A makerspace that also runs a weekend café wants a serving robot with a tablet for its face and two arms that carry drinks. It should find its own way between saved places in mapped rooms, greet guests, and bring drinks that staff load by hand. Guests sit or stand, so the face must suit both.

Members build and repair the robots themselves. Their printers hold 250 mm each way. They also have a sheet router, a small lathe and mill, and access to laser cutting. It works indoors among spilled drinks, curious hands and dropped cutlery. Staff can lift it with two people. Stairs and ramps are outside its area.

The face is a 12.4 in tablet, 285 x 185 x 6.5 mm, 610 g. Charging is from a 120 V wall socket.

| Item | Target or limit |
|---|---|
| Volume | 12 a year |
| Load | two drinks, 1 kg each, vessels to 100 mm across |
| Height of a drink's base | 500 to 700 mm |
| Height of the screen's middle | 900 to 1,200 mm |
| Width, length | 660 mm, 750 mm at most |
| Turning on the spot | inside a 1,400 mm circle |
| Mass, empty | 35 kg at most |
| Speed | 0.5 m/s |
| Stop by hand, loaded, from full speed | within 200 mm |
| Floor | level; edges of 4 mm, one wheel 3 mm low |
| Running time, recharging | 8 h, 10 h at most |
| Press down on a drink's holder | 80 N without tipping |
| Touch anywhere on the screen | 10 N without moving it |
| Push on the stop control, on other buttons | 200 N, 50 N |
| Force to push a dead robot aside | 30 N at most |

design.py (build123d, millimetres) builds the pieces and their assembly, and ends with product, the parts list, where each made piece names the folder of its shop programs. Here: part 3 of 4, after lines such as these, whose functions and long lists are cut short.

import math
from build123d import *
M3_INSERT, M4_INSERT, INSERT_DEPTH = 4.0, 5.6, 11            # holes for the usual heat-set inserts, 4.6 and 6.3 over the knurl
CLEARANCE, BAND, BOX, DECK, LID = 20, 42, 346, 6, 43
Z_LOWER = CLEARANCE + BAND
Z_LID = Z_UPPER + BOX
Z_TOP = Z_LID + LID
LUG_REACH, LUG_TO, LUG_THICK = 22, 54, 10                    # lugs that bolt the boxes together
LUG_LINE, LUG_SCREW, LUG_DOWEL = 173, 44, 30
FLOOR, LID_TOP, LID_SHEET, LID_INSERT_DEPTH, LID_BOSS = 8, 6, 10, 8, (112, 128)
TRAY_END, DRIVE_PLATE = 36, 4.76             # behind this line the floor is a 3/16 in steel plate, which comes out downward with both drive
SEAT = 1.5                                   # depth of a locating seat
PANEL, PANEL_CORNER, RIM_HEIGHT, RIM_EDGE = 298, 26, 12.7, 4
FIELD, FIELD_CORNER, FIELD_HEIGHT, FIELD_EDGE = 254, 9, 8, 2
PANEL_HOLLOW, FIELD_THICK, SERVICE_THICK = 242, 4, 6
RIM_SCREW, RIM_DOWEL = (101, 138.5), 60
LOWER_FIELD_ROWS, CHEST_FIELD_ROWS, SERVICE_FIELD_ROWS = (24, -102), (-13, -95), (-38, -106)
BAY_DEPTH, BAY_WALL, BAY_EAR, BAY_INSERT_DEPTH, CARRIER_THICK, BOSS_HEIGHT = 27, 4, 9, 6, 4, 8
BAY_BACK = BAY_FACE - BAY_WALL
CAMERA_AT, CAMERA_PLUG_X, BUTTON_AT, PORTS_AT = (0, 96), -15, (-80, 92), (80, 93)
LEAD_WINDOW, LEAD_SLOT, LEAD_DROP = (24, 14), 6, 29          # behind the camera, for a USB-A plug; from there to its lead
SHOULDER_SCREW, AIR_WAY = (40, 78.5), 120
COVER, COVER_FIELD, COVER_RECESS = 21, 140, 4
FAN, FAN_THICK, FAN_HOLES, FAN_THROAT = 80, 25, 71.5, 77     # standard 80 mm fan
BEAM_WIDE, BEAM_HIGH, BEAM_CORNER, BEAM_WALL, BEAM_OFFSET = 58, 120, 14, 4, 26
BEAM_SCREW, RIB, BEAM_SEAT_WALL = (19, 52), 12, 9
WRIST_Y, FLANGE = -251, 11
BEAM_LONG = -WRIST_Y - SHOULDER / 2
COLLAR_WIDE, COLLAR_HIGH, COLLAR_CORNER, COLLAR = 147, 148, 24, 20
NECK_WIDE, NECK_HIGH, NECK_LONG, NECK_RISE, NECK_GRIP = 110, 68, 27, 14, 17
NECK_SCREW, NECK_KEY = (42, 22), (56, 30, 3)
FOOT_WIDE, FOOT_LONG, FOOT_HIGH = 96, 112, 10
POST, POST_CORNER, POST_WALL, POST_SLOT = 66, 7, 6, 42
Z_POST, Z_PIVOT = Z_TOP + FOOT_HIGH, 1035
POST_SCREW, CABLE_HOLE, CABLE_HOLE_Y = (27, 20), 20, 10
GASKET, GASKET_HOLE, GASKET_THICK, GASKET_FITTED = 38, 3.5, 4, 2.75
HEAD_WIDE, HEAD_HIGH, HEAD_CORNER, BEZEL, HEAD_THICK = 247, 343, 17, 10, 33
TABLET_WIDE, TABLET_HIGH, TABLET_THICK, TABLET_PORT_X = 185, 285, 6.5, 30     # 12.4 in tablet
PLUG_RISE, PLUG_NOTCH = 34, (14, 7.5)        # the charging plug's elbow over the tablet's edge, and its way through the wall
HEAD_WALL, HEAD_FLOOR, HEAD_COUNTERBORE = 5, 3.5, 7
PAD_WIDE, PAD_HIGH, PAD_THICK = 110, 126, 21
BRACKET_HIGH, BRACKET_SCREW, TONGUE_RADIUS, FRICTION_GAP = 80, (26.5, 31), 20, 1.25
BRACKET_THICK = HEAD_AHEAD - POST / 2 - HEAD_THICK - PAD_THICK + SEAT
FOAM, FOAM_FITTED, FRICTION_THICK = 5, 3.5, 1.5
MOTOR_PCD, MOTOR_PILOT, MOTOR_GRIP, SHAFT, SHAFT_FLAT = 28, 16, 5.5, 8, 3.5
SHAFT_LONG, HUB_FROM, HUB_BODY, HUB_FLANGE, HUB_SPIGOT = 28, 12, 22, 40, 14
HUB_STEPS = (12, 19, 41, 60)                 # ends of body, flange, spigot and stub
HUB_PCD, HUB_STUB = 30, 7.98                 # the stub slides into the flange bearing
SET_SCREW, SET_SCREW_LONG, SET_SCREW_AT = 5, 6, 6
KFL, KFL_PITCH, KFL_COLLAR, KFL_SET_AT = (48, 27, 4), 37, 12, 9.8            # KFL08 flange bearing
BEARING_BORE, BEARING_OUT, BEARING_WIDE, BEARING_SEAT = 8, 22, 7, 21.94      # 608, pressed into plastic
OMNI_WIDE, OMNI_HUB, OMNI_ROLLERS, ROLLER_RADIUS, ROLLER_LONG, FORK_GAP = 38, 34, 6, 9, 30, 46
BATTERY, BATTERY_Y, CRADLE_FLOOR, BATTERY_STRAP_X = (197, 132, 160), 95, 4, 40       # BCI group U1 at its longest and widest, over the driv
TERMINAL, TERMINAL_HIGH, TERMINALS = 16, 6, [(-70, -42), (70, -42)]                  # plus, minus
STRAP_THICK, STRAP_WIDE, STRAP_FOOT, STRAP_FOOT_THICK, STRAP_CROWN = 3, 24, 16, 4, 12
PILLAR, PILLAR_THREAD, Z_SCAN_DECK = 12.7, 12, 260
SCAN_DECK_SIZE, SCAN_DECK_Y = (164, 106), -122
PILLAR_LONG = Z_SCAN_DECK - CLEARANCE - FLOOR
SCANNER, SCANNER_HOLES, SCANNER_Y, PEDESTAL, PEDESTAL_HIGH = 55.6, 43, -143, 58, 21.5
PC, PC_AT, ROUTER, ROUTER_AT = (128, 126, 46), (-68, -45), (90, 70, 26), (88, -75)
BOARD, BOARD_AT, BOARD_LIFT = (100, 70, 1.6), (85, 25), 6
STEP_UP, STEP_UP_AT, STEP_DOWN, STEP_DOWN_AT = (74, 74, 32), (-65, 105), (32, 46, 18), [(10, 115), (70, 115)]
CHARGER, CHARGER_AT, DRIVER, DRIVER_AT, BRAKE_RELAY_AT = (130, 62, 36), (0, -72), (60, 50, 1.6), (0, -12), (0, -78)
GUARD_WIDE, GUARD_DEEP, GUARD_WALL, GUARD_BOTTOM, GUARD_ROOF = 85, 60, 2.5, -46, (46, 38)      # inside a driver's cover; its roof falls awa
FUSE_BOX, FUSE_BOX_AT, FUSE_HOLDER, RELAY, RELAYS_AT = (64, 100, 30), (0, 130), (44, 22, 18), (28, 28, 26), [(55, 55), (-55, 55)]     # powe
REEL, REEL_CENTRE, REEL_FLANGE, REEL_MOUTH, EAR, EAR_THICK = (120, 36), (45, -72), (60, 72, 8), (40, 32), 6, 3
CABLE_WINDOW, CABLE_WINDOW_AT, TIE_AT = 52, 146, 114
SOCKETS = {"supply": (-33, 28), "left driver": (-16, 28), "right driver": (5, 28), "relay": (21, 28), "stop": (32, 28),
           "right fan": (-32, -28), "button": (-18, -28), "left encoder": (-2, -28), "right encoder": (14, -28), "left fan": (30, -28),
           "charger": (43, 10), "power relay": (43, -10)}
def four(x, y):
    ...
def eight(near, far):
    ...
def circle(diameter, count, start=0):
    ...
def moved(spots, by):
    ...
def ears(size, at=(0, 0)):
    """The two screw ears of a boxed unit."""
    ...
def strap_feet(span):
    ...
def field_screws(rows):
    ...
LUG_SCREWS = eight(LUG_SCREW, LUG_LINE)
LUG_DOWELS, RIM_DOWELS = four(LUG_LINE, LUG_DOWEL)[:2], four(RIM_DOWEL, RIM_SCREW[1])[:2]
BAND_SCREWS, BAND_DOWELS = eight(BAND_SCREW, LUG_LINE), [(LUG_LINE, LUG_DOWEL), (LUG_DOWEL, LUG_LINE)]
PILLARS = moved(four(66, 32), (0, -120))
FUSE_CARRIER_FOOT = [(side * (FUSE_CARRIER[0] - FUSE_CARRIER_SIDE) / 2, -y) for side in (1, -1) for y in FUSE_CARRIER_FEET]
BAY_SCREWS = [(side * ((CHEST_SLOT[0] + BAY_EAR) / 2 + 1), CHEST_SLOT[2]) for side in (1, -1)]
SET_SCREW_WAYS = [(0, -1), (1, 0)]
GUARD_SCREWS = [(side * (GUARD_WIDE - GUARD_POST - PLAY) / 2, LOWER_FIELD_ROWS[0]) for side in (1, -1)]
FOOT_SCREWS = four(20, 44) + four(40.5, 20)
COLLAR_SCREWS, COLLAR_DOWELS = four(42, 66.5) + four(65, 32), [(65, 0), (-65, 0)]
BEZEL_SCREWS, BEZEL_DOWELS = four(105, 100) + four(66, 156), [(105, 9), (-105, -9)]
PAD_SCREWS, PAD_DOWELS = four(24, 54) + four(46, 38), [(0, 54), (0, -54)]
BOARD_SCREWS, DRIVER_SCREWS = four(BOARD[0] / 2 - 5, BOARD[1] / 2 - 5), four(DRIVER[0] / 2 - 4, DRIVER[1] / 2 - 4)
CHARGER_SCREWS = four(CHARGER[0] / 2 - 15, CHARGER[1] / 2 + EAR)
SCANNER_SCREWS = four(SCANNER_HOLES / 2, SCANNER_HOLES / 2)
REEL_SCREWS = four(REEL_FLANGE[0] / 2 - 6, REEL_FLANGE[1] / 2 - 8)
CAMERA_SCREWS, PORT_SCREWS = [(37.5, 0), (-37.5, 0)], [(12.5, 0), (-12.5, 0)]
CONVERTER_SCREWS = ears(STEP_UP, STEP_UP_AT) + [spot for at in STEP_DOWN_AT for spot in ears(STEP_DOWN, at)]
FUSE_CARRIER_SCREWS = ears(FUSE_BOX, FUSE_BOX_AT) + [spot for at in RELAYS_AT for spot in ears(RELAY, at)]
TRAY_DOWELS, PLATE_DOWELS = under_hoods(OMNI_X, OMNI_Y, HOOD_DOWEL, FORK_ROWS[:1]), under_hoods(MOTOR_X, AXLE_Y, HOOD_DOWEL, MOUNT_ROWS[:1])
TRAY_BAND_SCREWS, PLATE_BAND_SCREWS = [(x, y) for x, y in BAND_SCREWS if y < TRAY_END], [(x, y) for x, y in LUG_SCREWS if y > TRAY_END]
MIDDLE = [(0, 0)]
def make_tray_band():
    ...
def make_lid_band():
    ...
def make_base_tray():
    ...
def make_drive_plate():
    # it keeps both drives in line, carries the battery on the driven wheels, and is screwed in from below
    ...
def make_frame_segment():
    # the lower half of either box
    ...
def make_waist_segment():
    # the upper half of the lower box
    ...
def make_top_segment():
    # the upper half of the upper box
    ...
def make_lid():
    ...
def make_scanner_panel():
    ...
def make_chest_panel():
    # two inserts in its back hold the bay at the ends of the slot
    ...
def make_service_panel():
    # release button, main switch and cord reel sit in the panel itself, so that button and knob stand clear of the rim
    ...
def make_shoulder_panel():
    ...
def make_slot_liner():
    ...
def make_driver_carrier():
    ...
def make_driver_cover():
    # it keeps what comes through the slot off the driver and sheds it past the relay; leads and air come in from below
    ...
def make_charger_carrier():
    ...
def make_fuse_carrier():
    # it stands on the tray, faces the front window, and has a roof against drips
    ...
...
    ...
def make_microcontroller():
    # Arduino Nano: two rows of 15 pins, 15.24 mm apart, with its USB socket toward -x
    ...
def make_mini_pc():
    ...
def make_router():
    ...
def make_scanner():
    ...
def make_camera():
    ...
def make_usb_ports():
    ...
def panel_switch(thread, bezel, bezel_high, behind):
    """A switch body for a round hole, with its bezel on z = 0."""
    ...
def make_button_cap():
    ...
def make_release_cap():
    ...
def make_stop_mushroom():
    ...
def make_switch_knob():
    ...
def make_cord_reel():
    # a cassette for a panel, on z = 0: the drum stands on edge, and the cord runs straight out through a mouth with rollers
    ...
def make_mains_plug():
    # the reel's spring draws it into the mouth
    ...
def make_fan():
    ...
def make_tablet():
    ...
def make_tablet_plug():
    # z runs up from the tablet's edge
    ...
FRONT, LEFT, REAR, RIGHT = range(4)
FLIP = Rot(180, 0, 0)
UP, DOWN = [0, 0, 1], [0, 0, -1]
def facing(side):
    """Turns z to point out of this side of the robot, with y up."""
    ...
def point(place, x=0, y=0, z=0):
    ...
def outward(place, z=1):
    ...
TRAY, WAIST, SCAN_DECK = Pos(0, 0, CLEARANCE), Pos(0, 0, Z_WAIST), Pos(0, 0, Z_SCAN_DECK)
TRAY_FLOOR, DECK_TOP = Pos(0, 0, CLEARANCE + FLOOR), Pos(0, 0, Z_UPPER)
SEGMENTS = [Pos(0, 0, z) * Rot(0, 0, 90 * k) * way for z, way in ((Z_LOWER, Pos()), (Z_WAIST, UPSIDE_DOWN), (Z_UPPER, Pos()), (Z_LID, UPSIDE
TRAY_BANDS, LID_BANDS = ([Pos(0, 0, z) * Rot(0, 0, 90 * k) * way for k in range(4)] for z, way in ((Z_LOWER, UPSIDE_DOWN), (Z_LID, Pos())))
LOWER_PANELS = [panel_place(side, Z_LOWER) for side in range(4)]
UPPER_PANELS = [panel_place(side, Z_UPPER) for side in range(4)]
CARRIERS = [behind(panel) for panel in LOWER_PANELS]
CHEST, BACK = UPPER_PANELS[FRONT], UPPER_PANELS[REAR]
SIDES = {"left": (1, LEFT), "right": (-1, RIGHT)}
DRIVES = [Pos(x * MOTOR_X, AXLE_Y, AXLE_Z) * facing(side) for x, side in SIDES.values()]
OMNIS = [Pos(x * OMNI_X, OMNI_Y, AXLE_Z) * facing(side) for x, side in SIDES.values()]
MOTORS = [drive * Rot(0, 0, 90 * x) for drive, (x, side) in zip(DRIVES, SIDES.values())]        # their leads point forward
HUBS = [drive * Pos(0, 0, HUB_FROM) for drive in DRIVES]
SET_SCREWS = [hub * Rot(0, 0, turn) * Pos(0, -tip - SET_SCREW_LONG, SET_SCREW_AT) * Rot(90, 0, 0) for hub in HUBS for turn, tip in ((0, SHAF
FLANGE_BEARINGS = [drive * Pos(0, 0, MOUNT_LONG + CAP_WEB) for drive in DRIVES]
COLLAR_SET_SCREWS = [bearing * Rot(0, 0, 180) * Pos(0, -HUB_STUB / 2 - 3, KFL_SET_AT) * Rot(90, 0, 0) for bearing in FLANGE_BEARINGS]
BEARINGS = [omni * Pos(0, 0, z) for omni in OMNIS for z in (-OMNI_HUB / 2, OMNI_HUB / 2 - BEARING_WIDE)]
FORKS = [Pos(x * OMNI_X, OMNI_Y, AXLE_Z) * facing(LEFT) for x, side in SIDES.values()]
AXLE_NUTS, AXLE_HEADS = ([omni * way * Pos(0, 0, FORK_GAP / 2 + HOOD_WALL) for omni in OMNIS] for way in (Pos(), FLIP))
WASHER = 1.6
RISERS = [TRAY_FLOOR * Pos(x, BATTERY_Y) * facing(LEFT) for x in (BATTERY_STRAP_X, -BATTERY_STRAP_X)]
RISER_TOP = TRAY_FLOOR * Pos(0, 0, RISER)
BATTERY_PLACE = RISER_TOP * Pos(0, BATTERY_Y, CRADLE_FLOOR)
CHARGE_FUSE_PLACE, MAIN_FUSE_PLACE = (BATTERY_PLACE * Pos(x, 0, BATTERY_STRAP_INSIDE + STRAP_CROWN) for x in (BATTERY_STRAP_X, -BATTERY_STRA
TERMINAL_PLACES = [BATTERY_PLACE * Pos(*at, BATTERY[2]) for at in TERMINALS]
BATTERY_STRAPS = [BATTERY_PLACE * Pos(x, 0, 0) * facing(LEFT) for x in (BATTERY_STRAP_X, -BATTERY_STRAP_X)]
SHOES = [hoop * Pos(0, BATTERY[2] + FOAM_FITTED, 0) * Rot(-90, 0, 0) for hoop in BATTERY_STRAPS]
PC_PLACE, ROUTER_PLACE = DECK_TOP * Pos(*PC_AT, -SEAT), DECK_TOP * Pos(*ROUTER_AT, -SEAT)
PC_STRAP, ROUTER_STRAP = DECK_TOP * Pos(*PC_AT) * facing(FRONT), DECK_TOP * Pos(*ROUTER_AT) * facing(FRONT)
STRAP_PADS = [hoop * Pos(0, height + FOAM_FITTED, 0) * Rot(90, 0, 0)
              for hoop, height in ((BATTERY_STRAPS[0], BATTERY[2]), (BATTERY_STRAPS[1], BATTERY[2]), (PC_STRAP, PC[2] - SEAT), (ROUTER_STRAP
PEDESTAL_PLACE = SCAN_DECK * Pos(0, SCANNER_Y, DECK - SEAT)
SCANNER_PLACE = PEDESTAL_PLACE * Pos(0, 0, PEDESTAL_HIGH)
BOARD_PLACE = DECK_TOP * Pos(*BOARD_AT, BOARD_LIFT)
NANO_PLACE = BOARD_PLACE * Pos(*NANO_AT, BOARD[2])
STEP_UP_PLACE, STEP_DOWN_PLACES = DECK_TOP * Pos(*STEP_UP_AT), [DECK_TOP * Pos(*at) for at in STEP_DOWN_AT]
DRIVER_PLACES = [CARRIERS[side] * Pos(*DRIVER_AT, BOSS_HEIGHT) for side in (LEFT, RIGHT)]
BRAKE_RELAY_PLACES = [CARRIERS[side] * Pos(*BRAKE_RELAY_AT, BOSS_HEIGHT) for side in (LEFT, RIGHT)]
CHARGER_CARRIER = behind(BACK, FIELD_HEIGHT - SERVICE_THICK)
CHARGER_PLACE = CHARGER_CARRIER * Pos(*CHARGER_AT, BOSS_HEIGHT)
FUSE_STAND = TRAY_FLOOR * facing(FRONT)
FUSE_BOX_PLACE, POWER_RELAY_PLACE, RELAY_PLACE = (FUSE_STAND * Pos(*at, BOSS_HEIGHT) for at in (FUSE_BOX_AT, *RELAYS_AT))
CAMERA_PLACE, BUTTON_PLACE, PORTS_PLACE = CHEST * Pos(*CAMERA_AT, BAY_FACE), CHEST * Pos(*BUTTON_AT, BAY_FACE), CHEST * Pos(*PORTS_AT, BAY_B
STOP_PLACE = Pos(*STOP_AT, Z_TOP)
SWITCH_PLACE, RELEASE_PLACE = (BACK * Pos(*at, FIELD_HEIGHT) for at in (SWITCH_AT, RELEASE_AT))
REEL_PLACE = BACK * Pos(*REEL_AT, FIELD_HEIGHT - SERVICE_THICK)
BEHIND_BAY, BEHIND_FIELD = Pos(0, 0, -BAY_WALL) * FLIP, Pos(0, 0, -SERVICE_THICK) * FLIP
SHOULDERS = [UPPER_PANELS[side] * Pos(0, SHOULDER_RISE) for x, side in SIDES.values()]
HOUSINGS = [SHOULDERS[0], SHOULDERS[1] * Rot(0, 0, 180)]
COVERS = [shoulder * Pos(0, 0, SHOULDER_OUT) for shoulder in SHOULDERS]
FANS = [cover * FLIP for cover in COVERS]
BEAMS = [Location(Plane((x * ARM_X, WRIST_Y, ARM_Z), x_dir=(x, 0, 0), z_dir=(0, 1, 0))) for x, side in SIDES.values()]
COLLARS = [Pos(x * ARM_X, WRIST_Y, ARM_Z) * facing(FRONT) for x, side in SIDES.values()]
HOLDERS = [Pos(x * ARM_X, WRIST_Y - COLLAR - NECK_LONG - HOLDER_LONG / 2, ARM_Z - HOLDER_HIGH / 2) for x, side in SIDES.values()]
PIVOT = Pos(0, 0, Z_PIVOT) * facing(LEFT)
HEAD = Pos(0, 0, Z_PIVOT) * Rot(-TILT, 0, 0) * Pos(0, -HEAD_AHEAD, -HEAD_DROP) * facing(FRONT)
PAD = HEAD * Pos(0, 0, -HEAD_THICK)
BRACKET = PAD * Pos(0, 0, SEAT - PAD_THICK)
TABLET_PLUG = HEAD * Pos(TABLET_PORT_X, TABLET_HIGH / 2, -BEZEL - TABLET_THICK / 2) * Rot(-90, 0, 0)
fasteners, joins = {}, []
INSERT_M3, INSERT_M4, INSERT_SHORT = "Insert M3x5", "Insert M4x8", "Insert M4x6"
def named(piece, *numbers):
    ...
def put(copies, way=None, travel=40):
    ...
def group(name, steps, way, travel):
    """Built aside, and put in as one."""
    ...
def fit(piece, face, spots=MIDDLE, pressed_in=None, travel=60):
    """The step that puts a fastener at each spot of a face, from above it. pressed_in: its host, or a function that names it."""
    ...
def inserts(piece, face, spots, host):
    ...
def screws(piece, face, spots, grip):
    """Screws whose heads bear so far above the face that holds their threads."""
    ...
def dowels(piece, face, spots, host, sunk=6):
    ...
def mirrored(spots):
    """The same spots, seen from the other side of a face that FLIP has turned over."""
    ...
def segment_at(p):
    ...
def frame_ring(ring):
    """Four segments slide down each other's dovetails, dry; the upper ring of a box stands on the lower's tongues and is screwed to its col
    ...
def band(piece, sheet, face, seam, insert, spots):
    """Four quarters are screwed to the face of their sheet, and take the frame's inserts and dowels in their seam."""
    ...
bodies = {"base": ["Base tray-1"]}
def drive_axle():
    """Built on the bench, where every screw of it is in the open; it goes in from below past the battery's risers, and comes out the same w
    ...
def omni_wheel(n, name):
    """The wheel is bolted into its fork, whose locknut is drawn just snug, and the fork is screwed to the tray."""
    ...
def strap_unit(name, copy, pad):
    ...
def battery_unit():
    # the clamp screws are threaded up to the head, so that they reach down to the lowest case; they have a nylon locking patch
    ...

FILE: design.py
def fuse_unit():
    under, seat, feet = TRAY_FLOOR * FLIP, FUSE_STAND * Pos(0, 0, BOSS_HEIGHT), mirrored(FUSE_CARRIER_FOOT)
    return [*group("fuses", [put("Fuse carrier-1"), inserts(INSERT_M4, under, feet, "Fuse carrier-1"), inserts(INSERT_M3, seat, FUSE_CARRIER_SCREWS, "Fuse carrier-1"),
                             put(["Fuse box-1", "Fuse box cover-1", "Power relay-1", "Drive relay-1"], outward(seat), 60), screws("Screw M3x8", seat, FUSE_CARRIER_SCREWS, EAR_THICK)], UP, 60),
            screws("Button screw M4x16", under, feet, FLOOR)]


def closed_panel(name, panel, place, steps, travel=90):
    """Inserts go into the frame, and then the panel with its dowels and all that it carries."""
    pins = dowels("Dowel 4x12", place * FLIP, mirrored(RIM_DOWELS), panel)
    return [inserts(INSERT_M4, place, eight(*RIM_SCREW), segment_at), *group(name, [*steps, pins], outward(place), travel),
            screws("Flanged screw M4x20", place, eight(*RIM_SCREW), RIM_HEIGHT)]

def lower_panel(side, plate, units=(), travel=90):
    panel, place, spots = f"Scanner panel-{side + 1}", LOWER_PANELS[side], field_screws(LOWER_FIELD_ROWS)
    return closed_panel(f"lower panel {side + 1}", panel, place, [
        put(plate), *units, inserts(INSERT_M4, place, spots, plate), put(panel, outward(place)), screws("Flanged screw M4x16", place, spots, FIELD_HEIGHT)], travel)


def driver_panel(n, side):
    plate, seat = f"Driver carrier-{n}", CARRIERS[side] * Pos(0, 0, BOSS_HEIGHT)
    board, relay, posts = moved(DRIVER_SCREWS, DRIVER_AT), ears(RELAY, BRAKE_RELAY_AT), CARRIERS[side] * Pos(0, 0, GUARD_DEEP)
    return lower_panel(side, plate, [inserts(INSERT_M3, seat, board + relay, plate), put([f"Driver board-{n}", f"Driver heat sink-{n}", f"Brake relay-{n}"], outward(seat)),
                                     screws("Screw M3x6", seat, board, DRIVER[2]), screws("Screw M3x8", seat, relay, EAR_THICK),
                                     inserts(INSERT_M3, posts, GUARD_SCREWS, plate), put(f"Driver cover-{n}", outward(seat), 70), screws("Screw M3x8", posts, GUARD_SCREWS, GUARD_WALL)], 100)


def chest_panel():
    out, inward, panel = outward(CHEST), outward(CHEST, -1), "Chest panel-1"
    bay_back, port_spots, ear_spots = CHEST * Pos(0, 0, BAY_BACK) * FLIP, mirrored(moved(PORT_SCREWS, PORTS_AT)), mirrored(BAY_SCREWS)
    return closed_panel("chest", panel, CHEST, [
        put(panel), inserts(INSERT_M3, CHEST * FLIP, ear_spots, panel),
        *group("chest bay", [
            put("Chest bay-1"), put("Depth camera-1", out), screws("Screw M4x8", CAMERA_PLACE * FLIP, CAMERA_SCREWS, BAY_WALL),
            put(["Power button-1", "Power button cap-1"], out), put("Button nut-1", inward),
            inserts(INSERT_M3, bay_back, port_spots, "Chest bay-1"), put("USB ports-1", inward), screws("Screw M3x8", bay_back, port_spots, EAR_THICK),
            inserts(INSERT_M4, CHEST, field_screws(CHEST_FIELD_ROWS), "Chest bay-1")], inward, 30),
        screws("Flanged screw M4x16", CHEST, field_screws(CHEST_FIELD_ROWS), FIELD_HEIGHT), screws("Screw M3x35", CHEST * FLIP, ear_spots, -BAY_BACK)])


def service_panel():
    """The reel comes from behind with its cord wound in, and its plug passes through the panel with its mouth."""
    out, inward, panel, plate = outward(BACK), outward(BACK, -1), "Service panel-1", "Charger carrier-1"
    joins.append(["Mains plug-1", "Cord reel-1", "linked"])                  # by its cord, which is wound on the drum
    back, seat, spots = BACK * Pos(0, 0, FIELD_HEIGHT - SERVICE_THICK), CHARGER_CARRIER * Pos(0, 0, BOSS_HEIGHT), moved(CHARGER_SCREWS, CHARGER_AT)
    return closed_panel("service panel", panel, BACK, [
        put(panel), put(["Main switch-1", "Main switch knob-1"], out),
        put(["Release button-1", "Release button cap-1"], out), put(named("Switch nut", 2, 3), inward),
        put(["Cord reel-1", "Mains plug-1"], inward), screws("Flanged screw M4x12", REEL_PLACE, REEL_SCREWS, SERVICE_THICK),
        *group("charger", [put(plate), inserts(INSERT_M4, back, field_screws(SERVICE_FIELD_ROWS), plate), inserts(INSERT_M3, seat, spots, plate),
                           put("Charger-1", inward), screws("Screw M3x8", seat, spots, EAR_THICK)], inward, 30),
        screws("Flanged screw M4x12", back, field_screws(SERVICE_FIELD_ROWS), SERVICE_THICK)], 140)


def arm(n, name):
    housing, cover, beam, collar, holder = (f"{piece}-{n}" for piece in ("Shoulder housing", "Shoulder cover", "Arm beam", "Wrist collar", "Holder"))
    side, shoulder, pattern = SIDES[name][1], SHOULDERS[n - 1], eight(*SHOULDER_SCREW)
    root, neck = shoulder * Pos(0, 0, FIELD_HEIGHT - SEAT) * FLIP, COLLARS[n - 1] * Pos(0, NECK_RISE, COLLAR + NECK_LONG) * FLIP
    beam_end, wrist = BEAMS[n - 1] * Pos(BEAM_OFFSET, 0, BEAM_LONG), BEAMS[n - 1]
    ahead, fan_spots = [0, -1, 0], four(FAN_HOLES / 2, FAN_HOLES / 2)
    return closed_panel(f"{name} arm", f"Shoulder panel-{n}", UPPER_PANELS[side], [
        put(housing), inserts(INSERT_M4, root, pattern, housing), inserts(INSERT_M4, COVERS[n - 1], pattern, housing),
        *group(f"{name} forearm", [
            put(collar), inserts(INSERT_M4, wrist, COLLAR_SCREWS, collar), dowels("Dowel 4x12", wrist, COLLAR_DOWELS, collar),
            *group(f"{name} holder", [put(holder), inserts(INSERT_M4, neck, four(*NECK_SCREW), holder)], ahead, 20),
            screws("Screw M4x25", neck, four(*NECK_SCREW), NECK_GRIP),
            put(beam, outward(wrist)), screws("Screw M4x20", wrist, COLLAR_SCREWS, FLANGE), inserts(INSERT_M4, beam_end, four(*BEAM_SCREW), beam)], ahead, 20),
        screws("Flanged screw M4x16", beam_end, four(*BEAM_SCREW), BEAM_SEAT_WALL),
        put(f"Shoulder panel-{n}", outward(root)), screws("Screw M4x16", root, pattern, FIELD_HEIGHT - SEAT),
    ]) + [
        *group(f"{name} cover", [put(cover), inserts(INSERT_SHORT, FANS[n - 1], fan_spots, cover), put(f"Fan-{n}", outward(FANS[n - 1])),
                                 screws("Screw M4x30", FANS[n - 1], fan_spots, FAN_THICK)], outward(shoulder), 40),
        screws("Flanged screw M4x30", COVERS[n - 1], pattern, COVER)]


def head_unit():
    ahead, behind = outward(HEAD), outward(HEAD, -1)
    joint, seat, bracket = HEAD * Pos(0, 0, -BEZEL) * FLIP, PAD * FLIP, BRACKET * FLIP

    def half(name, side):
        copy, (bolts, pins) = f"{name}-1", (mirrored([(x, y) for x, y in spots if y * side > 0]) for spots in (PAD_SCREWS, PAD_DOWELS))
        return [*group(name.lower(), [put(copy), inserts(INSERT_M4, seat, bolts, copy), dowels("Dowel 4x12", seat, pins, copy)], ahead, 20), screws("Screw M4x30", seat, bolts, PAD_THICK)]

    steps = [
        put("Head pad-1"), inserts(INSERT_M4, bracket, four(*BRACKET_SCREW), "Head pad-1"), *half("Head back", 1), *half("Lower head back", -1),
        put("Tablet pad-1", ahead), put("Tablet-1", ahead),
        *group("bezel", [put("Head bezel-1"), inserts(INSERT_M3, joint, BEZEL_SCREWS, "Head bezel-1"), dowels("Dowel 4x12", joint, mirrored(BEZEL_DOWELS), "Head bezel-1")], ahead, 20),
        screws("Screw M3x20", joint, BEZEL_SCREWS, HEAD_THICK - BEZEL - HEAD_COUNTERBORE), put("Tablet plug-1", outward(TABLET_PLUG), 45),
        put("Tilt bracket-1", behind), screws("Screw M4x20", bracket, four(*BRACKET_SCREW), BRACKET_THICK - 4.5),
        put("Friction washer-1", [1, 0, 0], 10), put("Friction washer-2", [-1, 0, 0], 10)]
    joins.extend([["Tablet pad-1", "Head back-1", "glue"], ["Friction washer-1", "Tilt bracket-1", "glue"], ["Friction washer-2", "Tilt bracket-1", "glue"]])
    joins.append(["Tablet plug-1", "Tablet-1", "press"])     # the USB-C plug's own detent springs hold it
    bodies["head"] = [copy for step in steps for inner in step.get("steps", [step]) for copy in inner["put"] if copy[0] != "@"]
    return group("head", steps, [0, -0.6, 0.8], 90)


def lid_screws(lid):
    """They come in through the windows and go up through the lugs."""
    steps = []
    for side in range(4):
        pair = screws("Flanged screw M4x16", Rot(0, 0, 90 * side) * lid, [(LUG_SCREW, LUG_LINE), (-LUG_SCREW, LUG_LINE)], LUG_THICK)["put"]
        steps.append({"put": pair, "path": [[0, 0, -70], outward(facing(side), 60)]})
    return steps


def order_of_assembly():
    lugs, lid, lid_seat, post_foot = Pos(0, 0, Z_LOWER), Pos(0, 0, Z_LID) * FLIP, Pos(0, 0, Z_TOP - SEAT), Pos(0, 0, Z_POST) * FLIP
    deck_feet = moved(strap_feet(PC[0]), PC_AT) + moved(strap_feet(ROUTER[0]), ROUTER_AT)
    board_spots = moved(BOARD_SCREWS, BOARD_AT)
    joins.extend([boot, "Battery-1", "press"] for boot in named("Terminal boot", 1, 2))
    joins.append(["Foot gasket-1", "Post foot-1", "glue"])
    joins.append(["Microcontroller-1", "Controller board-1", "solder"])      # its socket strips are soldered, and it plugs into them
    return [
        # front wheels, band and fuses on the tray
        put("Base tray-1"), dowels("Dowel 4x12", TRAY_FLOOR, TRAY_DOWELS, "Base tray-1"),
        *omni_wheel(1, "left"), *omni_wheel(2, "right"), *band("Tray band", "Base tray-1", TRAY_FLOOR, lugs, INSERT_M4, TRAY_BAND_SCREWS), *fuse_unit(),
        put(named("Deck pillar", 1, 2, 3, 4), UP), screws("Button screw M4x16", TRAY_FLOOR * FLIP, mirrored(PILLARS), FLOOR),
        # lower box with battery, drives and scanner
        *frame_ring(0), screws("Flanged screw M4x16", lugs, LUG_SCREWS, LUG_THICK), *battery_unit(), *drive_axle(),
        *group("scanner", [put("Scanner deck-1"), put("Scanner pedestal-1", UP), put("Laser scanner-1", UP),
                           screws("Screw M2.5x30", SCANNER_PLACE * FLIP, SCANNER_SCREWS, PEDESTAL_HIGH + DECK - SEAT)], UP, 40),
        screws("Button screw M4x16", SCAN_DECK, PILLARS, DECK),
        *frame_ring(1), inserts(INSERT_M4, WAIST, LUG_SCREWS, segment_at),
        # electronics deck and upper box
        *group("electronics", [
            put("Electronics deck-1"), dowels("Dowel 4x18", DECK_TOP, LUG_DOWELS, "Electronics deck-1", DECK + 6),
            inserts(INSERT_SHORT, DECK_TOP, deck_feet, "Electronics deck-1"), inserts(INSERT_M3, DECK_TOP, CONVERTER_SCREWS + board_spots, "Electronics deck-1"),
            put(["Mini PC-1", "Router-1", "Step-up converter-1", *named("Step-down converter", 1, 2)], UP), screws("Screw M3x8", DECK_TOP, CONVERTER_SCREWS, EAR_THICK),
            *strap_unit("PC strap", "PC strap-1", 3), *strap_unit("router strap", "Router strap-1", 4), screws("Screw M4x10", DECK_TOP, deck_feet, STRAP_FOOT_THICK),
            fit("Board spacer", DECK_TOP, board_spots), put("Controller board-1", UP), put("Microcontroller-1", UP),
            screws("Screw M3x12", DECK_TOP, board_spots, BOARD_LIFT + BOARD[2])], UP, 30),
        *frame_ring(2), screws("Flanged screw M4x25", WAIST, LUG_SCREWS, DECK + LUG_THICK), *frame_ring(3),
        # lid, post and head
        *group("lid", [
            put("Lid-1"), *band("Lid band", "Lid-1", Pos(0, 0, Z_TOP - LID_SHEET) * FLIP, lid, INSERT_SHORT, BAND_SCREWS), inserts(INSERT_SHORT, lid_seat, FOOT_SCREWS, "Lid-1"),
            *group("post", [put("Post-1"), inserts(INSERT_M4, post_foot, four(*POST_SCREW), "Post-1"), put("Post foot-1", DOWN),
                            screws("Screw M4x16", post_foot, four(*POST_SCREW), 7), put("Foot gasket-1", DOWN, 15)], UP, 20),
            screws("Screw M4x18", lid_seat, FOOT_SCREWS, FOOT_HIGH + SEAT),
            put(["Stop button-1", "Stop button mushroom-1"], UP), put("Switch nut-1", DOWN)], UP, 30),
        *lid_screws(lid),
        *head_unit(), put("Pivot bolt-1", [-1, 0, 0], 80), put("Knob washer-1", [1, 0, 0], 15), put("Star knob-1", [1, 0, 0], 15),
        # the panels with their units, and last the arms, whose collars stand in front of the chest
        *lower_panel(FRONT, "Slot liner-1"), *lower_panel(REAR, "Slot liner-2"), *driver_panel(1, LEFT), *driver_panel(2, RIGHT), *chest_panel(), *service_panel(),
        *arm(1, "left"), *arm(2, "right"),
    ]


# ---------------------------------------------------------------- harness
_, END = None, "end"                         # in a cable's corners: as before, and as at its end
HEAVY, PAIR, SIGNAL, MAINS = 3.2, 4.5, 4, 6  # 14 AWG wire, 2 x 0.75 mm2 lead, multi-core or USB lead, mains cord
RED_WIRE, BLACK_WIRE, GREY_WIRE = "red rubber", "black rubber", "grey rubber"


def cable(d, finish, start, end, *corners):
    """Straight runs from start to end, with bends of 3.3 diameters' radius at the corners."""
    spots = [start]
    for corner in corners:
        spots.append(Vector(*[was if to is None else last if to == END else to for to, was, last in zip(corner, spots[-1], end)]))
    spots.append(end)
    ways = [(b - a).normalized() for a, b in zip(spots, spots[1:])]
    through = [(start, ways[0])]
    for spot, before, after in zip(spots[1:], ways, ways[1:]):
        cut = 3.3 * d * math.tan(math.radians(before.get_angle(after)) / 2)
        through += [(spot - before * cut, before), (spot + after * cut, after)]
    through.append((end, ways[-1]))
    return {"d": d, "finish": finish, "through": [["base", [round(v, 2) for v in at], [round(v, 4) for v in way]] for at, way in through]}


def harness():
    def on_top(place, size, x, y, stud=5):
        return point(place, x, y, size[2] + stud)

    def branch(side, row):
        """The ways into the fuse box, under its cover: six on each side, from the bottom."""
        return point(FUSE_BOX_PLACE, side * FUSE_BOX[0] / 2, 15 * row - 30.5, 14)

    def bridge(n, way, beside=0):
        """Its terminals: supply, ground, motor, motor. beside: the place of a second wire."""
        return point(DRIVER_PLACES[n], 10 * way - 15 + beside, 4.5 - DRIVER[1] / 2, 12)

    def stud(relay, x, y, flank=(0, 0)):
        """The tip of a relay's terminal, or its flank for a second wire."""
        return on_top(relay, RELAY, 7 * x + 3.5 * flank[0], 7 * y + 3.5 * flank[1], 2.5 if any(flank) else 5)

    def fuse_end(place, end, y=0):
        return point(place, end * FUSE_HOLDER[0] / 2, y, 12.5)

    def charger(end, y):
        return point(CHARGER_PLACE, end * CHARGER[0] / 2, y, 18)

    def pc_port(x, z=30):
        return point(PC_PLACE, x, PC[1] / 2 - 1, z)

    socket = {name: point(BOARD_PLACE, *at, BOARD[2]) for name, at in SOCKETS.items()}
    plus, minus = (point(place, z=TERMINAL_HIGH) for place in TERMINAL_PLACES)
    signal = [point(place, 0, DRIVER[1] / 2, 5) for place in DRIVER_PLACES]
    five_a, five_b = STEP_DOWN_PLACES
    over, in_line = (END, END, _), (END, _, END)
    tablet = cable(SIGNAL, BLACK_WIRE, on_top(five_a, STEP_DOWN, 0, -17, 0), Vector(0, TONGUE_RADIUS + 3.5, Z_PIVOT + 10),
                   (_, _, 560), (0, CABLE_HOLE_Y, 720), (_, _, 880), (_, END, 970))
    tablet["through"] += [["head", list(point(HEAD, TABLET_PORT_X - 8, HEAD_HIGH / 2 - 20, -75)), list(point(HEAD, 0.15, 1, 0.25) - point(HEAD))],
                          ["head", list(point(TABLET_PLUG, 0, 12, PLUG_RISE)), outward(HEAD)]]
    return [
        # battery, main fuse, main switch, power relay, fuse box; as on the drive relay, contacts 30 and 87 lie on one diagonal, and the coil's 85 and 86 on the other
        cable(HEAVY, RED_WIRE, plus, fuse_end(MAIN_FUSE_PLACE, -1), (_, _, END), (-88, END, _)),
        cable(HEAVY, RED_WIRE, fuse_end(MAIN_FUSE_PLACE, 1, 6), point(SWITCH_PLACE, 5, 0, -34), (0, _, _), (_, 164, _), (128, _, _), (_, _, 570), (END, 120, _), (_, _, END)),
        cable(HEAVY, RED_WIRE, point(SWITCH_PLACE, -5, 0, -34), stud(POWER_RELAY_PLACE, 1, -1), (_, 140, _), (146, _, _), (_, _, 120), (120, 40, _), (_, -58, END), (END, _, _)),
        cable(HEAVY, RED_WIRE, stud(POWER_RELAY_PLACE, -1, 1), branch(1, 0), (_, -52, _), (_, _, END), (_, END, _)),
        cable(HEAVY, BLACK_WIRE, minus, branch(1, 4), (_, _, 273), (100, -48, _), (_, _, END), (_, END, _)),
        cable(HEAVY, RED_WIRE, stud(POWER_RELAY_PLACE, 1, -1, (-1, 0)), stud(POWER_RELAY_PLACE, -1, -1, (1, 0))),      # feeds its coil
        cable(SIGNAL, BLACK_WIRE, stud(POWER_RELAY_PLACE, 1, 1), socket["power relay"], (_, -68, _), (_, _, 132), (112, _, _), (_, 70, _), (140, 128, _), (_, _, 456), (150, 50, _), over),
        # charging
        cable(MAINS, BLACK_WIRE, point(REEL_PLACE, REEL[1] / 2, *REEL_CENTRE), charger(-1, 0), (-118, _, _), (_, END, END)),
        cable(HEAVY, RED_WIRE, fuse_end(MAIN_FUSE_PLACE, 1, -6), fuse_end(CHARGE_FUSE_PLACE, -1, -6)),
        cable(HEAVY, RED_WIRE, fuse_end(CHARGE_FUSE_PLACE, 1), charger(1, -15), (90, _, _), (128, 150, _), (_, _, END), (95, END, _)),
        cable(HEAVY, BLACK_WIRE, branch(1, 1), charger(1, 0), (104, _, _), (_, 140, _), (138, 154, _), (_, _, END), (100, END, _)),
        cable(SIGNAL, BLACK_WIRE, charger(1, 15), socket["charger"], (100, _, _), (END, END, _)),
        # drive relay, bridges, brake relays and motors; each relay's coil has two opposite terminals to itself
        cable(HEAVY, RED_WIRE, branch(-1, 0), stud(RELAY_PLACE, -1, 1), (END, _, _), (_, -52, _), (_, _, END)),
        cable(HEAVY, RED_WIRE, stud(RELAY_PLACE, 1, -1), bridge(0, 0), (_, -64, _), (_, _, 50), (90, _, _), (145, -50, 100), (_, END, 130), (_, _, END)),
        cable(HEAVY, RED_WIRE, stud(RELAY_PLACE, 1, -1, (1, 0)), bridge(1, 0), (-30, _, _), (_, -64, _), (_, _, 116), (-145, _, _), (_, END, _), (_, _, END)),
        *[cable(HEAVY, BLACK_WIRE, branch(side, 5), bridge(n, 1), (side * 96, _, _), (side * 122, END, 174), (side * 147, _, _), (_, _, END)) for n, side in ((0, 1), (1, -1))],
        *[cable(HEAVY, RED_WIRE, bridge(n, 2), stud(BRAKE_RELAY_PLACES[n], 1, 1), (side * 141, _, _), (_, END, END)) for n, side in ((0, 1), (1, -1))],
        *[cable(HEAVY, RED_WIRE, stud(BRAKE_RELAY_PLACES[n], -1, -1, (0, -1)), point(MOTORS[n], -5 * side, 20, -86), (_, _, END), (side * 97 - 3, 78 - 3 * side, _), (END, _, _))
          for n, side in ((0, 1), (1, -1))],
        *[cable(HEAVY, BLACK_WIRE, bridge(n, 3), point(MOTORS[n], 5 * side, 20, -86), (side * 154, _, _), (_, _, END), (side * 97 + 3, 78 + 3 * side, _), (END, _, _))
          for n, side in ((0, 1), (1, -1))],
        # each motor's short runs from its relay's break contact through the release button, and back to its black wire at the bridge
        *[cable(HEAVY, BLACK_WIRE, stud(BRAKE_RELAY_PLACES[n], 0, 0), point(RELEASE_PLACE, -5 * side, 3, -34),
                (side * 132, _, _), (_, _, 127), (side * 152, 40, _), (side * 158, 158, _), (_, _, 535), (side * 112, 108, 562), (END, _, _), (_, _, END)) for n, side in ((0, 1), (1, -1))],
        *[cable(HEAVY, BLACK_WIRE, bridge(n, 3, 3.5), point(RELEASE_PLACE, -5 * side, -3, -34),
                (side * 138, _, _), (_, _, 138), (side * 146, 60, _), (side * 152, 160, _), (_, _, 531), (side * 112, 114, 556), (END, _, _), (_, _, END)) for n, side in ((0, 1), (1, -1))],
        # the three coils of the stop circuit, side by side on one lead
        cable(SIGNAL, BLACK_WIRE, socket["relay"], stud(BRAKE_RELAY_PLACES[1], -1, 1), (_, _, 545), (-140, 124, _), (_, _, 180), (-124, 60, _), (_, END, END)),
        cable(SIGNAL, BLACK_WIRE, stud(BRAKE_RELAY_PLACES[1], -1, 1, (-1, 0)), stud(RELAY_PLACE, -1, -1), (_, -56, _), (-110, _, END), (END, _, _)),
        cable(SIGNAL, BLACK_WIRE, stud(RELAY_PLACE, -1, -1, (0, -1)), stud(BRAKE_RELAY_PLACES[0], -1, 1), (_, _, 40), (_, -63, _), (126, _, _), (_, END, _), (_, _, END)),
        # controller board
        cable(PAIR, RED_WIRE, branch(1, 2), socket["supply"], (118, _, _), (_, 70, _), (152, 128, _), (_, _, 465), over),
        *[cable(SIGNAL, GREY_WIRE, point(MOTORS[n], 0, 20, -100), socket[f"{name} encoder"], (_, 63, _), (side * 80, _, _), (side * 112, _, 80), (_, _, 114), (side * 128, 128, _), (_, _, z), over)
          for n, name, side, z in ((0, "left", 1, 448), (1, "right", -1, 470))],
        cable(SIGNAL, GREY_WIRE, signal[0], socket["left driver"], (_, _, 266), (148, 16, _), (_, 30, 179), (174, 100, _), (168, 150, _), (_, _, 475), over),
        cable(SIGNAL, GREY_WIRE, signal[1], socket["right driver"], (_, _, 266), (-148, 16, _), (_, 30, 179), (-174, 100, _), (-165, 146, _), (_, _, 492), over),
        cable(SIGNAL, BLACK_WIRE, point(STOP_PLACE, z=-34), socket["stop"], (_, _, 720), over),
        cable(SIGNAL, BLACK_WIRE, point(BUTTON_PLACE, z=-30), socket["button"], (_, -100, _), over),
        cable(SIGNAL, BLACK_WIRE, point(FANS[0], 30, 0, FAN_THICK), socket["left fan"], (150, _, _), over),
        cable(SIGNAL, BLACK_WIRE, point(FANS[1], 30, 0, FAN_THICK), socket["right fan"], (10, _, _), over),
        # converters and their loads
        cable(PAIR, RED_WIRE, branch(-1, 1), on_top(STEP_UP_PLACE, STEP_UP, -20, 30, 0), (-112, _, _), (_, 70, _), (-152, 128, _), (_, _, 478), over),
        cable(PAIR, RED_WIRE, branch(-1, 2), on_top(five_a, STEP_DOWN, 0, 17, 0), (-106, _, _), (_, 70, _), (-130, 150, _), (_, _, 460), over),
        cable(PAIR, RED_WIRE, branch(1, 3), on_top(five_b, STEP_DOWN, 0, 17, 0), (112, _, _), (_, 70, _), (164, 128, _), (_, _, 485), over),
        cable(PAIR, BLACK_WIRE, on_top(STEP_UP_PLACE, STEP_UP, 20, -30, 0), pc_port(48, 14), (_, _, 480), (END, 48, _), (_, _, END)),
        cable(SIGNAL, BLACK_WIRE, on_top(five_b, STEP_DOWN, -6, -17, 0), point(ROUTER_PLACE, 22, 1 - ROUTER[1] / 2, 13), (_, _, 502), (END, -135, _), (_, _, END)),
        cable(SIGNAL, BLACK_WIRE, on_top(five_b, STEP_DOWN, 6, -17, 0), point(PORTS_PLACE, z=-24), (_, _, 640), (END, -100, END)),
        tablet,
        # data
        cable(SIGNAL, BLACK_WIRE, point(SCANNER_PLACE, 0, SCANNER / 2, 7), pc_port(-45), (_, -95, _), (CABLE_WINDOW_AT, _, _), (_, -CABLE_WINDOW_AT, _), (_, _, 511), (END, 45, _), (_, _, END)),
        cable(SIGNAL, BLACK_WIRE, point(CAMERA_PLACE, CAMERA_PLUG_X, -LEAD_DROP, 5), pc_port(-20), (_, -100, _), (END, 42, _), (_, _, END)),
        cable(PAIR, "blue rubber", pc_port(5), point(ROUTER_PLACE, -22, 1 - ROUTER[1] / 2, 13), (_, 42, _), (_, _, 522), (END, -135, _), (_, _, END)),
        cable(SIGNAL, BLACK_WIRE, pc_port(30), point(NANO_PLACE, -23, 0, 12), (_, 38, _), (12, END, END)),
    ]


if __name__ == "__main__":
    order = order_of_assembly()

    def each(shape, places):
        return [place * shape for place in places]

    assembly = Compound(children=[
        TRAY * make_base_tray(),  # Base tray-1
        TRAY_FLOOR * Pos(0, 0, -DRIVE_PLATE) * make_drive_plate(),  # Drive plate-1
        *each(make_frame_segment(), SEGMENTS[:4] + SEGMENTS[8:12]),  # Frame segment
        *each(make_waist_segment(), SEGMENTS[4:8]),  # Waist segment
        *each(make_top_segment(), SEGMENTS[12:]),  # Top segment
        *each(make_tray_band(), TRAY_BANDS),  # Tray band
        *each(make_lid_band(), LID_BANDS),  # Lid band
        WAIST * make_electronics_deck(),  # Electronics deck-1
        Pos(0, 0, Z_LID) * make_lid(),  # Lid-1
        *each(make_scanner_panel(), LOWER_PANELS),  # Scanner panel
        CHEST * make_chest_panel(),  # Chest panel-1
        BACK * make_service_panel(),  # Service panel-1
        *each(make_shoulder_panel(), UPPER_PANELS[LEFT::2]),  # Shoulder panel
        CHEST * make_chest_bay(),  # Chest bay-1
        CHARGER_CARRIER * make_charger_carrier(),  # Charger carrier-1
        FUSE_STAND * make_fuse_carrier(),  # Fuse carrier-1
        *each(make_slot_liner(), CARRIERS[FRONT::2]),  # Slot liner
        *each(make_driver_carrier(), CARRIERS[LEFT::2]),  # Driver carrier
        *each(make_driver_cover(), CARRIERS[LEFT::2]),  # Driver cover
        *each(make_deck_pillar(), [TRAY_FLOOR * Pos(*at) for at in PILLARS]),  # Deck pillar
        SCAN_DECK * Pos(0, SCAN_DECK_Y) * make_scanner_deck(),  # Scanner deck-1
        PEDESTAL_PLACE * make_scanner_pedestal(),  # Scanner pedestal-1
        *each(make_battery_riser(), RISERS),  # Battery riser
        RISER_TOP * Pos(0, BATTERY_Y) * make_battery_cradle(),  # Battery cradle-1
        *each(make_battery_strap(), BATTERY_STRAPS),  # Battery strap
        *each(make_battery_shoe(), SHOES),  # Battery shoe
        PC_STRAP * make_pc_strap(),  # PC strap-1
        ROUTER_STRAP * make_router_strap(),  # Router strap-1
        *each(make_strap_pad(), STRAP_PADS),  # Strap pad

        BOARD_PLACE * make_controller_board(),  # Controller board-1
        NANO_PLACE * make_microcontroller(),  # Microcontroller-1

        *each(make_motor_mount(), DRIVES),  # Motor mount
        *each(make_bearing_cap(), DRIVES),  # Bearing cap
        *each(make_gear_motor(), MOTORS),  # Gear motor
        *each(make_motor_shaft(), DRIVES),  # Motor shaft
        *each(make_wheel_hub(), HUBS),  # Wheel hub
        *each(set_screw(SET_SCREW, SET_SCREW_LONG), SET_SCREWS),  # Set screw
        *each(make_flange_bearing(), FLANGE_BEARINGS),  # Flange bearing
        *each(make_flange_bearing_ring(), [bearing * Rot(0, 0, 180) for bearing in FLANGE_BEARINGS]),  # Flange bearing ring
        *each(set_screw(3, 3), COLLAR_SET_SCREWS),  # Collar set screw
        *each(make_wheel_rim(), DRIVES),  # Wheel rim
        *each(make_tyre(), DRIVES),  # Tyre
        *each(ring(12.5, BEARING_BORE, 0, BEARING_WIDE), BEARINGS),  # Bearing inner ring
        *each(ring(BEARING_OUT, 12.7, 0, BEARING_WIDE), BEARINGS),  # Bearing outer ring
        *each(make_omni_fork(), FORKS),  # Omni fork
        *each(make_omni_core(), OMNIS),  # Omni core
        *each(make_omni_roller(), [omni * place for omni in OMNIS for place in roller_places()]),  # Omni roller
        *each(make_centre_spacer(), [omni * Pos(0, 0, BEARING_WIDE - OMNI_HUB / 2) for omni in OMNIS]),  # Centre spacer
        *each(make_side_spacer(), [omni * Pos(0, 0, z) for omni in OMNIS for z in (-FORK_GAP / 2, OMNI_HUB / 2)]),  # Side spacer
        *each(ring(16, 8.4, 0, WASHER), AXLE_HEADS + AXLE_NUTS),  # Axle washer
        *each(socket_screw(8, 80), [seat * Pos(0, 0, WASHER) for seat in AXLE_HEADS]),  # Axle bolt
        *each(nut(8, 13, 6.8, 2.4), [seat * Pos(0, 0, WASHER) for seat in AXLE_NUTS]),  # Axle nut

        *each(make_shoulder_housing(), HOUSINGS),  # Shoulder housing
        *each(make_shoulder_cover(), COVERS),  # Shoulder cover
        *each(make_fan(), FANS),  # Fan
        *each(make_arm_beam(), BEAMS),  # Arm beam
        *each(make_wrist_collar(), COLLARS),  # Wrist collar
        *each(make_holder(), HOLDERS),  # Holder

        Pos(0, 0, Z_TOP) * make_post_foot(),  # Post foot-1
        Pos(0, CABLE_HOLE_Y, Z_TOP - SEAT + GASKET_FITTED - GASKET_THICK) * make_foot_gasket(),  # Foot gasket-1
        Pos(0, 0, Z_POST) * make_post(),  # Post-1
        PIVOT * Pos(0, 0, 4 - POST / 2) * FLIP * make_pivot_bolt(),  # Pivot bolt-1
        PIVOT * Pos(0, 0, POST / 2) * ring(12, 6.4, 0, WASHER),  # Knob washer-1
        PIVOT * Pos(0, 0, POST / 2 + WASHER) * make_star_knob(),  # Star knob-1
        *each(make_friction_washer(), [PIVOT * way * Pos(0, 0, POST_SLOT / 2 - FRICTION_GAP) for way in (Pos(), FLIP)]),  # Friction washer
        BRACKET * make_tilt_bracket(),  # Tilt bracket-1
        PAD * make_head_pad(),  # Head pad-1
        HEAD * make_head_back(),  # Head back-1
        HEAD * make_lower_head_back(),  # Lower head back-1
        HEAD * make_head_bezel(),  # Head bezel-1
        HEAD * Pos(0, 0, -BEZEL - TABLET_THICK - FOAM_FITTED) * make_tablet_pad(),  # Tablet pad-1
        HEAD * Pos(0, 0, -BEZEL) * make_tablet(),  # Tablet-1
        TABLET_PLUG * make_tablet_plug(),  # Tablet plug-1

        BATTERY_PLACE * make_battery(),  # Battery-1
        *each(make_terminal_boot(), TERMINAL_PLACES),  # Terminal boot
        MAIN_FUSE_PLACE * cased(FUSE_HOLDER, ears(FUSE_HOLDER)),  # Main fuse-1
        CHARGE_FUSE_PLACE * cased(FUSE_HOLDER, ears(FUSE_HOLDER)),  # Charge fuse-1
        FUSE_BOX_PLACE * make_fuse_box(),  # Fuse box-1
        FUSE_BOX_PLACE * make_fuse_box_cover(),  # Fuse box cover-1
        POWER_RELAY_PLACE * cased(RELAY, ears(RELAY), four(7, 7)),  # Power relay-1
        RELAY_PLACE * cased(RELAY, ears(RELAY), four(7, 7)),  # Drive relay-1
        *each(cased(RELAY, ears(RELAY), four(7, 7) + MIDDLE), BRAKE_RELAY_PLACES),  # Brake relay
        CHARGER_PLACE * cased(CHARGER, CHARGER_SCREWS),  # Charger-1
        *each(make_driver_board(), DRIVER_PLACES),  # Driver board
        *each(make_driver_heat_sink(), DRIVER_PLACES),  # Driver heat sink
        SCANNER_PLACE * make_scanner(),  # Laser scanner-1
        PC_PLACE * make_mini_pc(),  # Mini PC-1
        ROUTER_PLACE * make_router(),  # Router-1
        STEP_UP_PLACE * cased(STEP_UP, ears(STEP_UP), fins=11),  # Step-up converter-1
        *each(cased(STEP_DOWN, ears(STEP_DOWN), fins=4), STEP_DOWN_PLACES),  # Step-down converter
        CAMERA_PLACE * make_camera(),  # Depth camera-1
        PORTS_PLACE * make_usb_ports(),  # USB ports-1
        BUTTON_PLACE * panel_switch(19, 22, 2, 30),  # Power button-1
        BUTTON_PLACE * make_button_cap(),  # Power button cap-1
        BUTTON_PLACE * BEHIND_BAY * nut(19, 23, 3),  # Button nut-1
        STOP_PLACE * panel_switch(22, 29, 8, 34),  # Stop button-1
        STOP_PLACE * make_stop_mushroom(),  # Stop button mushroom-1
        SWITCH_PLACE * panel_switch(22, 44, 8, 34),  # Main switch-1
        SWITCH_PLACE * make_switch_knob(),  # Main switch knob-1
        RELEASE_PLACE * panel_switch(22, 29, 8, 34),  # Release button-1
        RELEASE_PLACE * make_release_cap(),  # Release button cap-1
        *each(nut(22, 27, 5), [place * BEHIND_FIELD for place in (STOP_PLACE, SWITCH_PLACE, RELEASE_PLACE)]),  # Switch nut
        REEL_PLACE * make_cord_reel(),  # Cord reel-1
        REEL_PLACE * make_mains_plug(),  # Mains plug-1

        *each(button_screw(12, 0.8), fasteners["Flanged screw M4x12"]),  # Flanged screw M4x12
        *each(button_screw(16, 0.8), fasteners["Flanged screw M4x16"]),  # Flanged screw M4x16
        *each(button_screw(20, 0.8), fasteners["Flanged screw M4x20"]),  # Flanged screw M4x20
        *each(button_screw(25, 0.8), fasteners["Flanged screw M4x25"]),  # Flanged screw M4x25
        *each(button_screw(30, 0.8), fasteners["Flanged screw M4x30"]),  # Flanged screw M4x30
        *each(button_screw(12), fasteners["Button screw M4x12"]),  # Button screw M4x12
        *each(button_screw(16), fasteners["Button screw M4x16"]),  # Button screw M4x16
        *each(socket_screw(4, 8), fasteners["Screw M4x8"]),  # Screw M4x8
        *each(socket_screw(4, 10), fasteners["Screw M4x10"]),  # Screw M4x10
        *each(socket_screw(4, 12), fasteners["Screw M4x12"]),  # Screw M4x12
        *each(socket_screw(4, 16), fasteners["Screw M4x16"]),  # Screw M4x16
        *each(socket_screw(4, 18), fasteners["Screw M4x18"]),  # Screw M4x18
        *each(socket_screw(4, 20), fasteners["Screw M4x20"]),  # Screw M4x20
        *each(socket_screw(4, 25), fasteners["Screw M4x25"]),  # Screw M4x25
        *each(socket_screw(4, 30), fasteners["Screw M4x30"]),  # Screw M4x30
        *each(make_clamp_screw(), fasteners["Screw M4x35"]),  # Screw M4x35
        *each(socket_screw(3, 6), fasteners["Screw M3x6"]),  # Screw M3x6
        *each(socket_screw(3, 8), fasteners["Screw M3x8"]),  # Screw M3x8
        *each(socket_screw(3, 12), fasteners["Screw M3x12"]),  # Screw M3x12
        *each(socket_screw(3, 20), fasteners["Screw M3x20"]),  # Screw M3x20
        *each(socket_screw(3, 35), fasteners["Screw M3x35"]),  # Screw M3x35
        *each(socket_screw(2.5, 30), fasteners["Screw M2.5x30"]),  # Screw M2.5x30
        *each(ring(M4_INSERT, 4, -8, 0), fasteners[INSERT_M4]),  # Insert M4x8
        *each(ring(M4_INSERT, 4, -6, 0), fasteners[INSERT_SHORT]),  # Insert M4x6
        *each(ring(M3_INSERT, 3, -5, 0), fasteners[INSERT_M3]),  # Insert M3x5
        *each(dowel(12), fasteners["Dowel 4x12"]),  # Dowel 4x12
        *each(dowel(18), fasteners["Dowel 4x18"]),  # Dowel 4x18
        *each(ring(6, 3.2, 0, BOARD_LIFT), fasteners["Board spacer"]),  # Board spacer
    ])

    ORANGE, BLACK, BLACK_STEEL = "#f4690c plastic", "black plastic", "blackened steel"
    GEAR_MOTOR = "planetary gear motor 12 V 40 W, 51:1, 117 rpm, brushed, with Hall encoder"
    DRIVE_WHEEL, OMNI_WHEEL = "wheel 100 x 26 with a foam-filled rubber tyre, 35 N/mm", "double-row omni wheel 100 x 38"
    DRIVER_MODULE, FLANGE_BEARING = "H-bridge motor driver module 12 V 20 A", "self-aligning flange bearing KFL08, bore 8"
    FUSE_BLOCK, CORD_REEL = "blade fuse box with cover, 6 ways and negative bus, 12 V", "panel-mount retracting mains cord reel 2 m, with roller mouth and moulded plug NEMA 1-15"
    POWER_BUTTON, STOP_BUTTON, MAIN_SWITCH = "ring-lit push button 19 mm, 5 V", "latching stop button 22 mm, IP65, with a seal under its bezel, 12 V 3 A", "battery disconnect switch 12 V 50 A"
    RELEASE_BUTTON = "spring-return push button 22 mm with two break contacts, 24 V 10 A"

    def made(name, material="PETG", finish=ORANGE, **more):
        return {"folder": name.lower().replace(" ", "_"), "material": material, "finish": finish, **more}

    def bought(what, finish, grams, material=None, **more):
        return {"bought": what, "finish": finish, "grams": grams, **({"material": material} if material else {}), **more}

    def thread(d, pitch, z0, z1, spots=MIDDLE, male=False):
        return [{"male": male, "d": d, "pitch": pitch, "from": [x, y, z0], "to": [x, y, z1]} for x, y in spots]

    pieces = {name: made(name) for name in (
        "Base tray", "Frame segment", "Electronics deck", "Lid", "Scanner panel", "Chest panel", "Shoulder panel", "Chest bay", "Service panel",
        "Tray band", "Lid band", "Slot liner", "Battery riser", "Battery shoe", "Lower head back", "Waist segment", "Top segment",
        "Charger carrier", "Fuse carrier", "Driver carrier", "Scanner deck", "Scanner pedestal", "Battery cradle", "Battery strap", "PC strap", "Router strap",
        "Motor mount", "Bearing cap", "Omni fork", "Shoulder housing", "Shoulder cover", "Arm beam", "Wrist collar", "Holder",
        "Post foot", "Post", "Tilt bracket", "Head pad", "Head back", "Head bezel")}
    pieces |= {name: made(name, "aluminium 6061-T6", "aluminium", threads=threads) for name, threads in {
        "Centre spacer": [], "Side spacer": [],
        "Deck pillar": thread(4, 0.7, 0, PILLAR_THREAD) + thread(4, 0.7, PILLAR_LONG, PILLAR_LONG - PILLAR_THREAD),
        "Wheel hub": thread(4, 0.7, HUB_STEPS[1], HUB_STEPS[0], circle(HUB_PCD, 4, 45))
        + [{"male": False, "d": SET_SCREW, "pitch": 0.8, "from": [x * HUB_BODY / 2, y * HUB_BODY / 2, SET_SCREW_AT], "to": [x * SHAFT / 2, y * SHAFT / 2, SET_SCREW_AT]}
           for x, y in SET_SCREW_WAYS]}.items()}
    pieces |= {name: made(name, "foam", "dark grey foam") for name in ("Strap pad", "Tablet pad", "Foot gasket")}
    pieces |= {name: {"bought": "ISO4762 " + name.split()[1], "finish": BLACK_STEEL} for name in fasteners if name.startswith("Screw")}
    pieces |= {name: bought(f"heat-set insert M4x{long} for a 5.6 hole", "brass", round(0.11 * long, 1), "brass C360", threads=thread(4, 0.7, 0, -long)) for name, long in ((INSERT_M4, 8), (INSERT_SHORT, 6))}
    pieces |= {f"Flanged screw M4x{long}": bought(f"flanged button head socket screw M4x{long}, ISO 7380-2", BLACK_STEEL, round(0.9 + 0.08 * long, 1), "bolt steel 23MnB4",
                                                  threads=thread(4, 0.7, 0, -long, male=True)) for long in (12, 16, 20, 25, 30)}
    pieces |= {
        "Friction washer": made("Friction washer", "rubber NBR", "black rubber"),
        "Controller board": made("Controller board", "FR4", "green plastic"),
        "Drive plate": made("Drive plate", "mild steel S235", "zinc steel"),
        "Driver cover": made("Driver cover", finish=BLACK),
        "Screw M4x35": {"bought": "ISO4017 M4x35", "finish": BLACK_STEEL},
        "Button screw M4x12": {"bought": "ISO7380 M4x12", "finish": BLACK_STEEL},
        "Button screw M4x16": {"bought": "ISO7380 M4x16", "finish": BLACK_STEEL},
        INSERT_M3: {"bought": "INSERT M3x5"},
        "Set screw": {"bought": "ISO4026 M5x6", "finish": BLACK_STEEL},
        "Collar set screw": {"bought": "ISO4026 M3x3", "finish": BLACK_STEEL},
        "Dowel 4x12": {"bought": "ISO2338 4x12"},
        "Dowel 4x18": {"bought": "ISO2338 4x18"},
        "Axle bolt": {"bought": "ISO4762 M8x80", "finish": BLACK_STEEL},
        "Axle nut": {"bought": "ISO7040 M8"},
        "Flange bearing": bought(FLANGE_BEARING, "zinc steel", 26),
        "Flange bearing ring": bought(FLANGE_BEARING, "steel", 5, threads=[{"male": False, "d": 3, "pitch": 0.5, "from": [0, -KFL_COLLAR / 2, KFL_SET_AT], "to": [0, -BEARING_BORE / 2, KFL_SET_AT]}]),
        "Axle washer": {"bought": "ISO7089 M8"},
        "Pivot bolt": {"bought": "ISO4017 M6x70", "finish": BLACK_STEEL},
        "Knob washer": {"bought": "ISO7089 M6", "finish": BLACK_STEEL},
        "Bearing inner ring": {"bought": "BEARING 608"},
        "Bearing outer ring": {"bought": "BEARING 608"},
        "Star knob": bought("star knob 25 with M6 bush, DIN 6336", BLACK, 9, "PA6-GF30", threads=thread(6, 1, 0, 11)),
        "Board spacer": bought("nylon spacer 3.2 x 6 x 6", "white plastic", 0.2, "PA6"),
        "Gear motor": bought(GEAR_MOTOR, "zinc steel", 440, threads=thread(4, 0.7, 0, -8, circle(MOTOR_PCD, 4, 45))),
        "Motor shaft": bought(GEAR_MOTOR, "steel", 20),
        "Wheel rim": bought(DRIVE_WHEEL, "dark grey plastic", 50, "PA6-GF30"),
        "Tyre": bought(DRIVE_WHEEL, "black rubber", 70, "rubber"),
        "Omni core": bought(OMNI_WHEEL, "dark grey plastic", 110, "PA6-GF30"),
        "Omni roller": bought(OMNI_WHEEL, "black rubber", 8, "rubber"),
        "Fan": bought("fan 80 x 25, 12 V 1.5 W", BLACK, 80),
        "Tablet": bought("tablet 12.4 in, charged at 5 V 2 A", "#1b1b20 plastic", 610),
        "Tablet plug": bought("moulded USB-C plug of the charging lead", BLACK, 6),
        "Battery": bought("LiFePO4 battery 12.8 V 36 Ah, group U1, with protection board and thermistor", "#26282c plastic", 4300),
        "Terminal boot": bought("insulating boot for a battery terminal", "black rubber", 3, "rubber"),
        "Main fuse": bought("covered fuse holder with 20 A fuse", BLACK, 35),
        "Charge fuse": bought("covered fuse holder with 7.5 A fuse", BLACK, 35),
        "Fuse box": bought(FUSE_BLOCK, BLACK, 190),
        "Fuse box cover": bought(FUSE_BLOCK, "clear", 17, "PC"),
        "Power relay": bought("automotive relay 12 V 40 A, with insulated plugs", BLACK, 35),
        "Drive relay": bought("automotive relay 12 V 40 A, with insulated plugs", BLACK, 35),
        "Brake relay": bought("automotive changeover relay 12 V 30 A, with insulated plugs", BLACK, 35),
        "Charger": bought("on-board LiFePO4 charger 14.6 V 5 A, double insulated, fused, with a drive inhibit contact", BLACK, 420),
        "Cord reel": bought(CORD_REEL, "dark grey plastic", 260, threads=thread(4, 0.7, 0, -REEL_FLANGE[2], REEL_SCREWS)),
        "Mains plug": bought(CORD_REEL, "black rubber", 20, "rubber"),
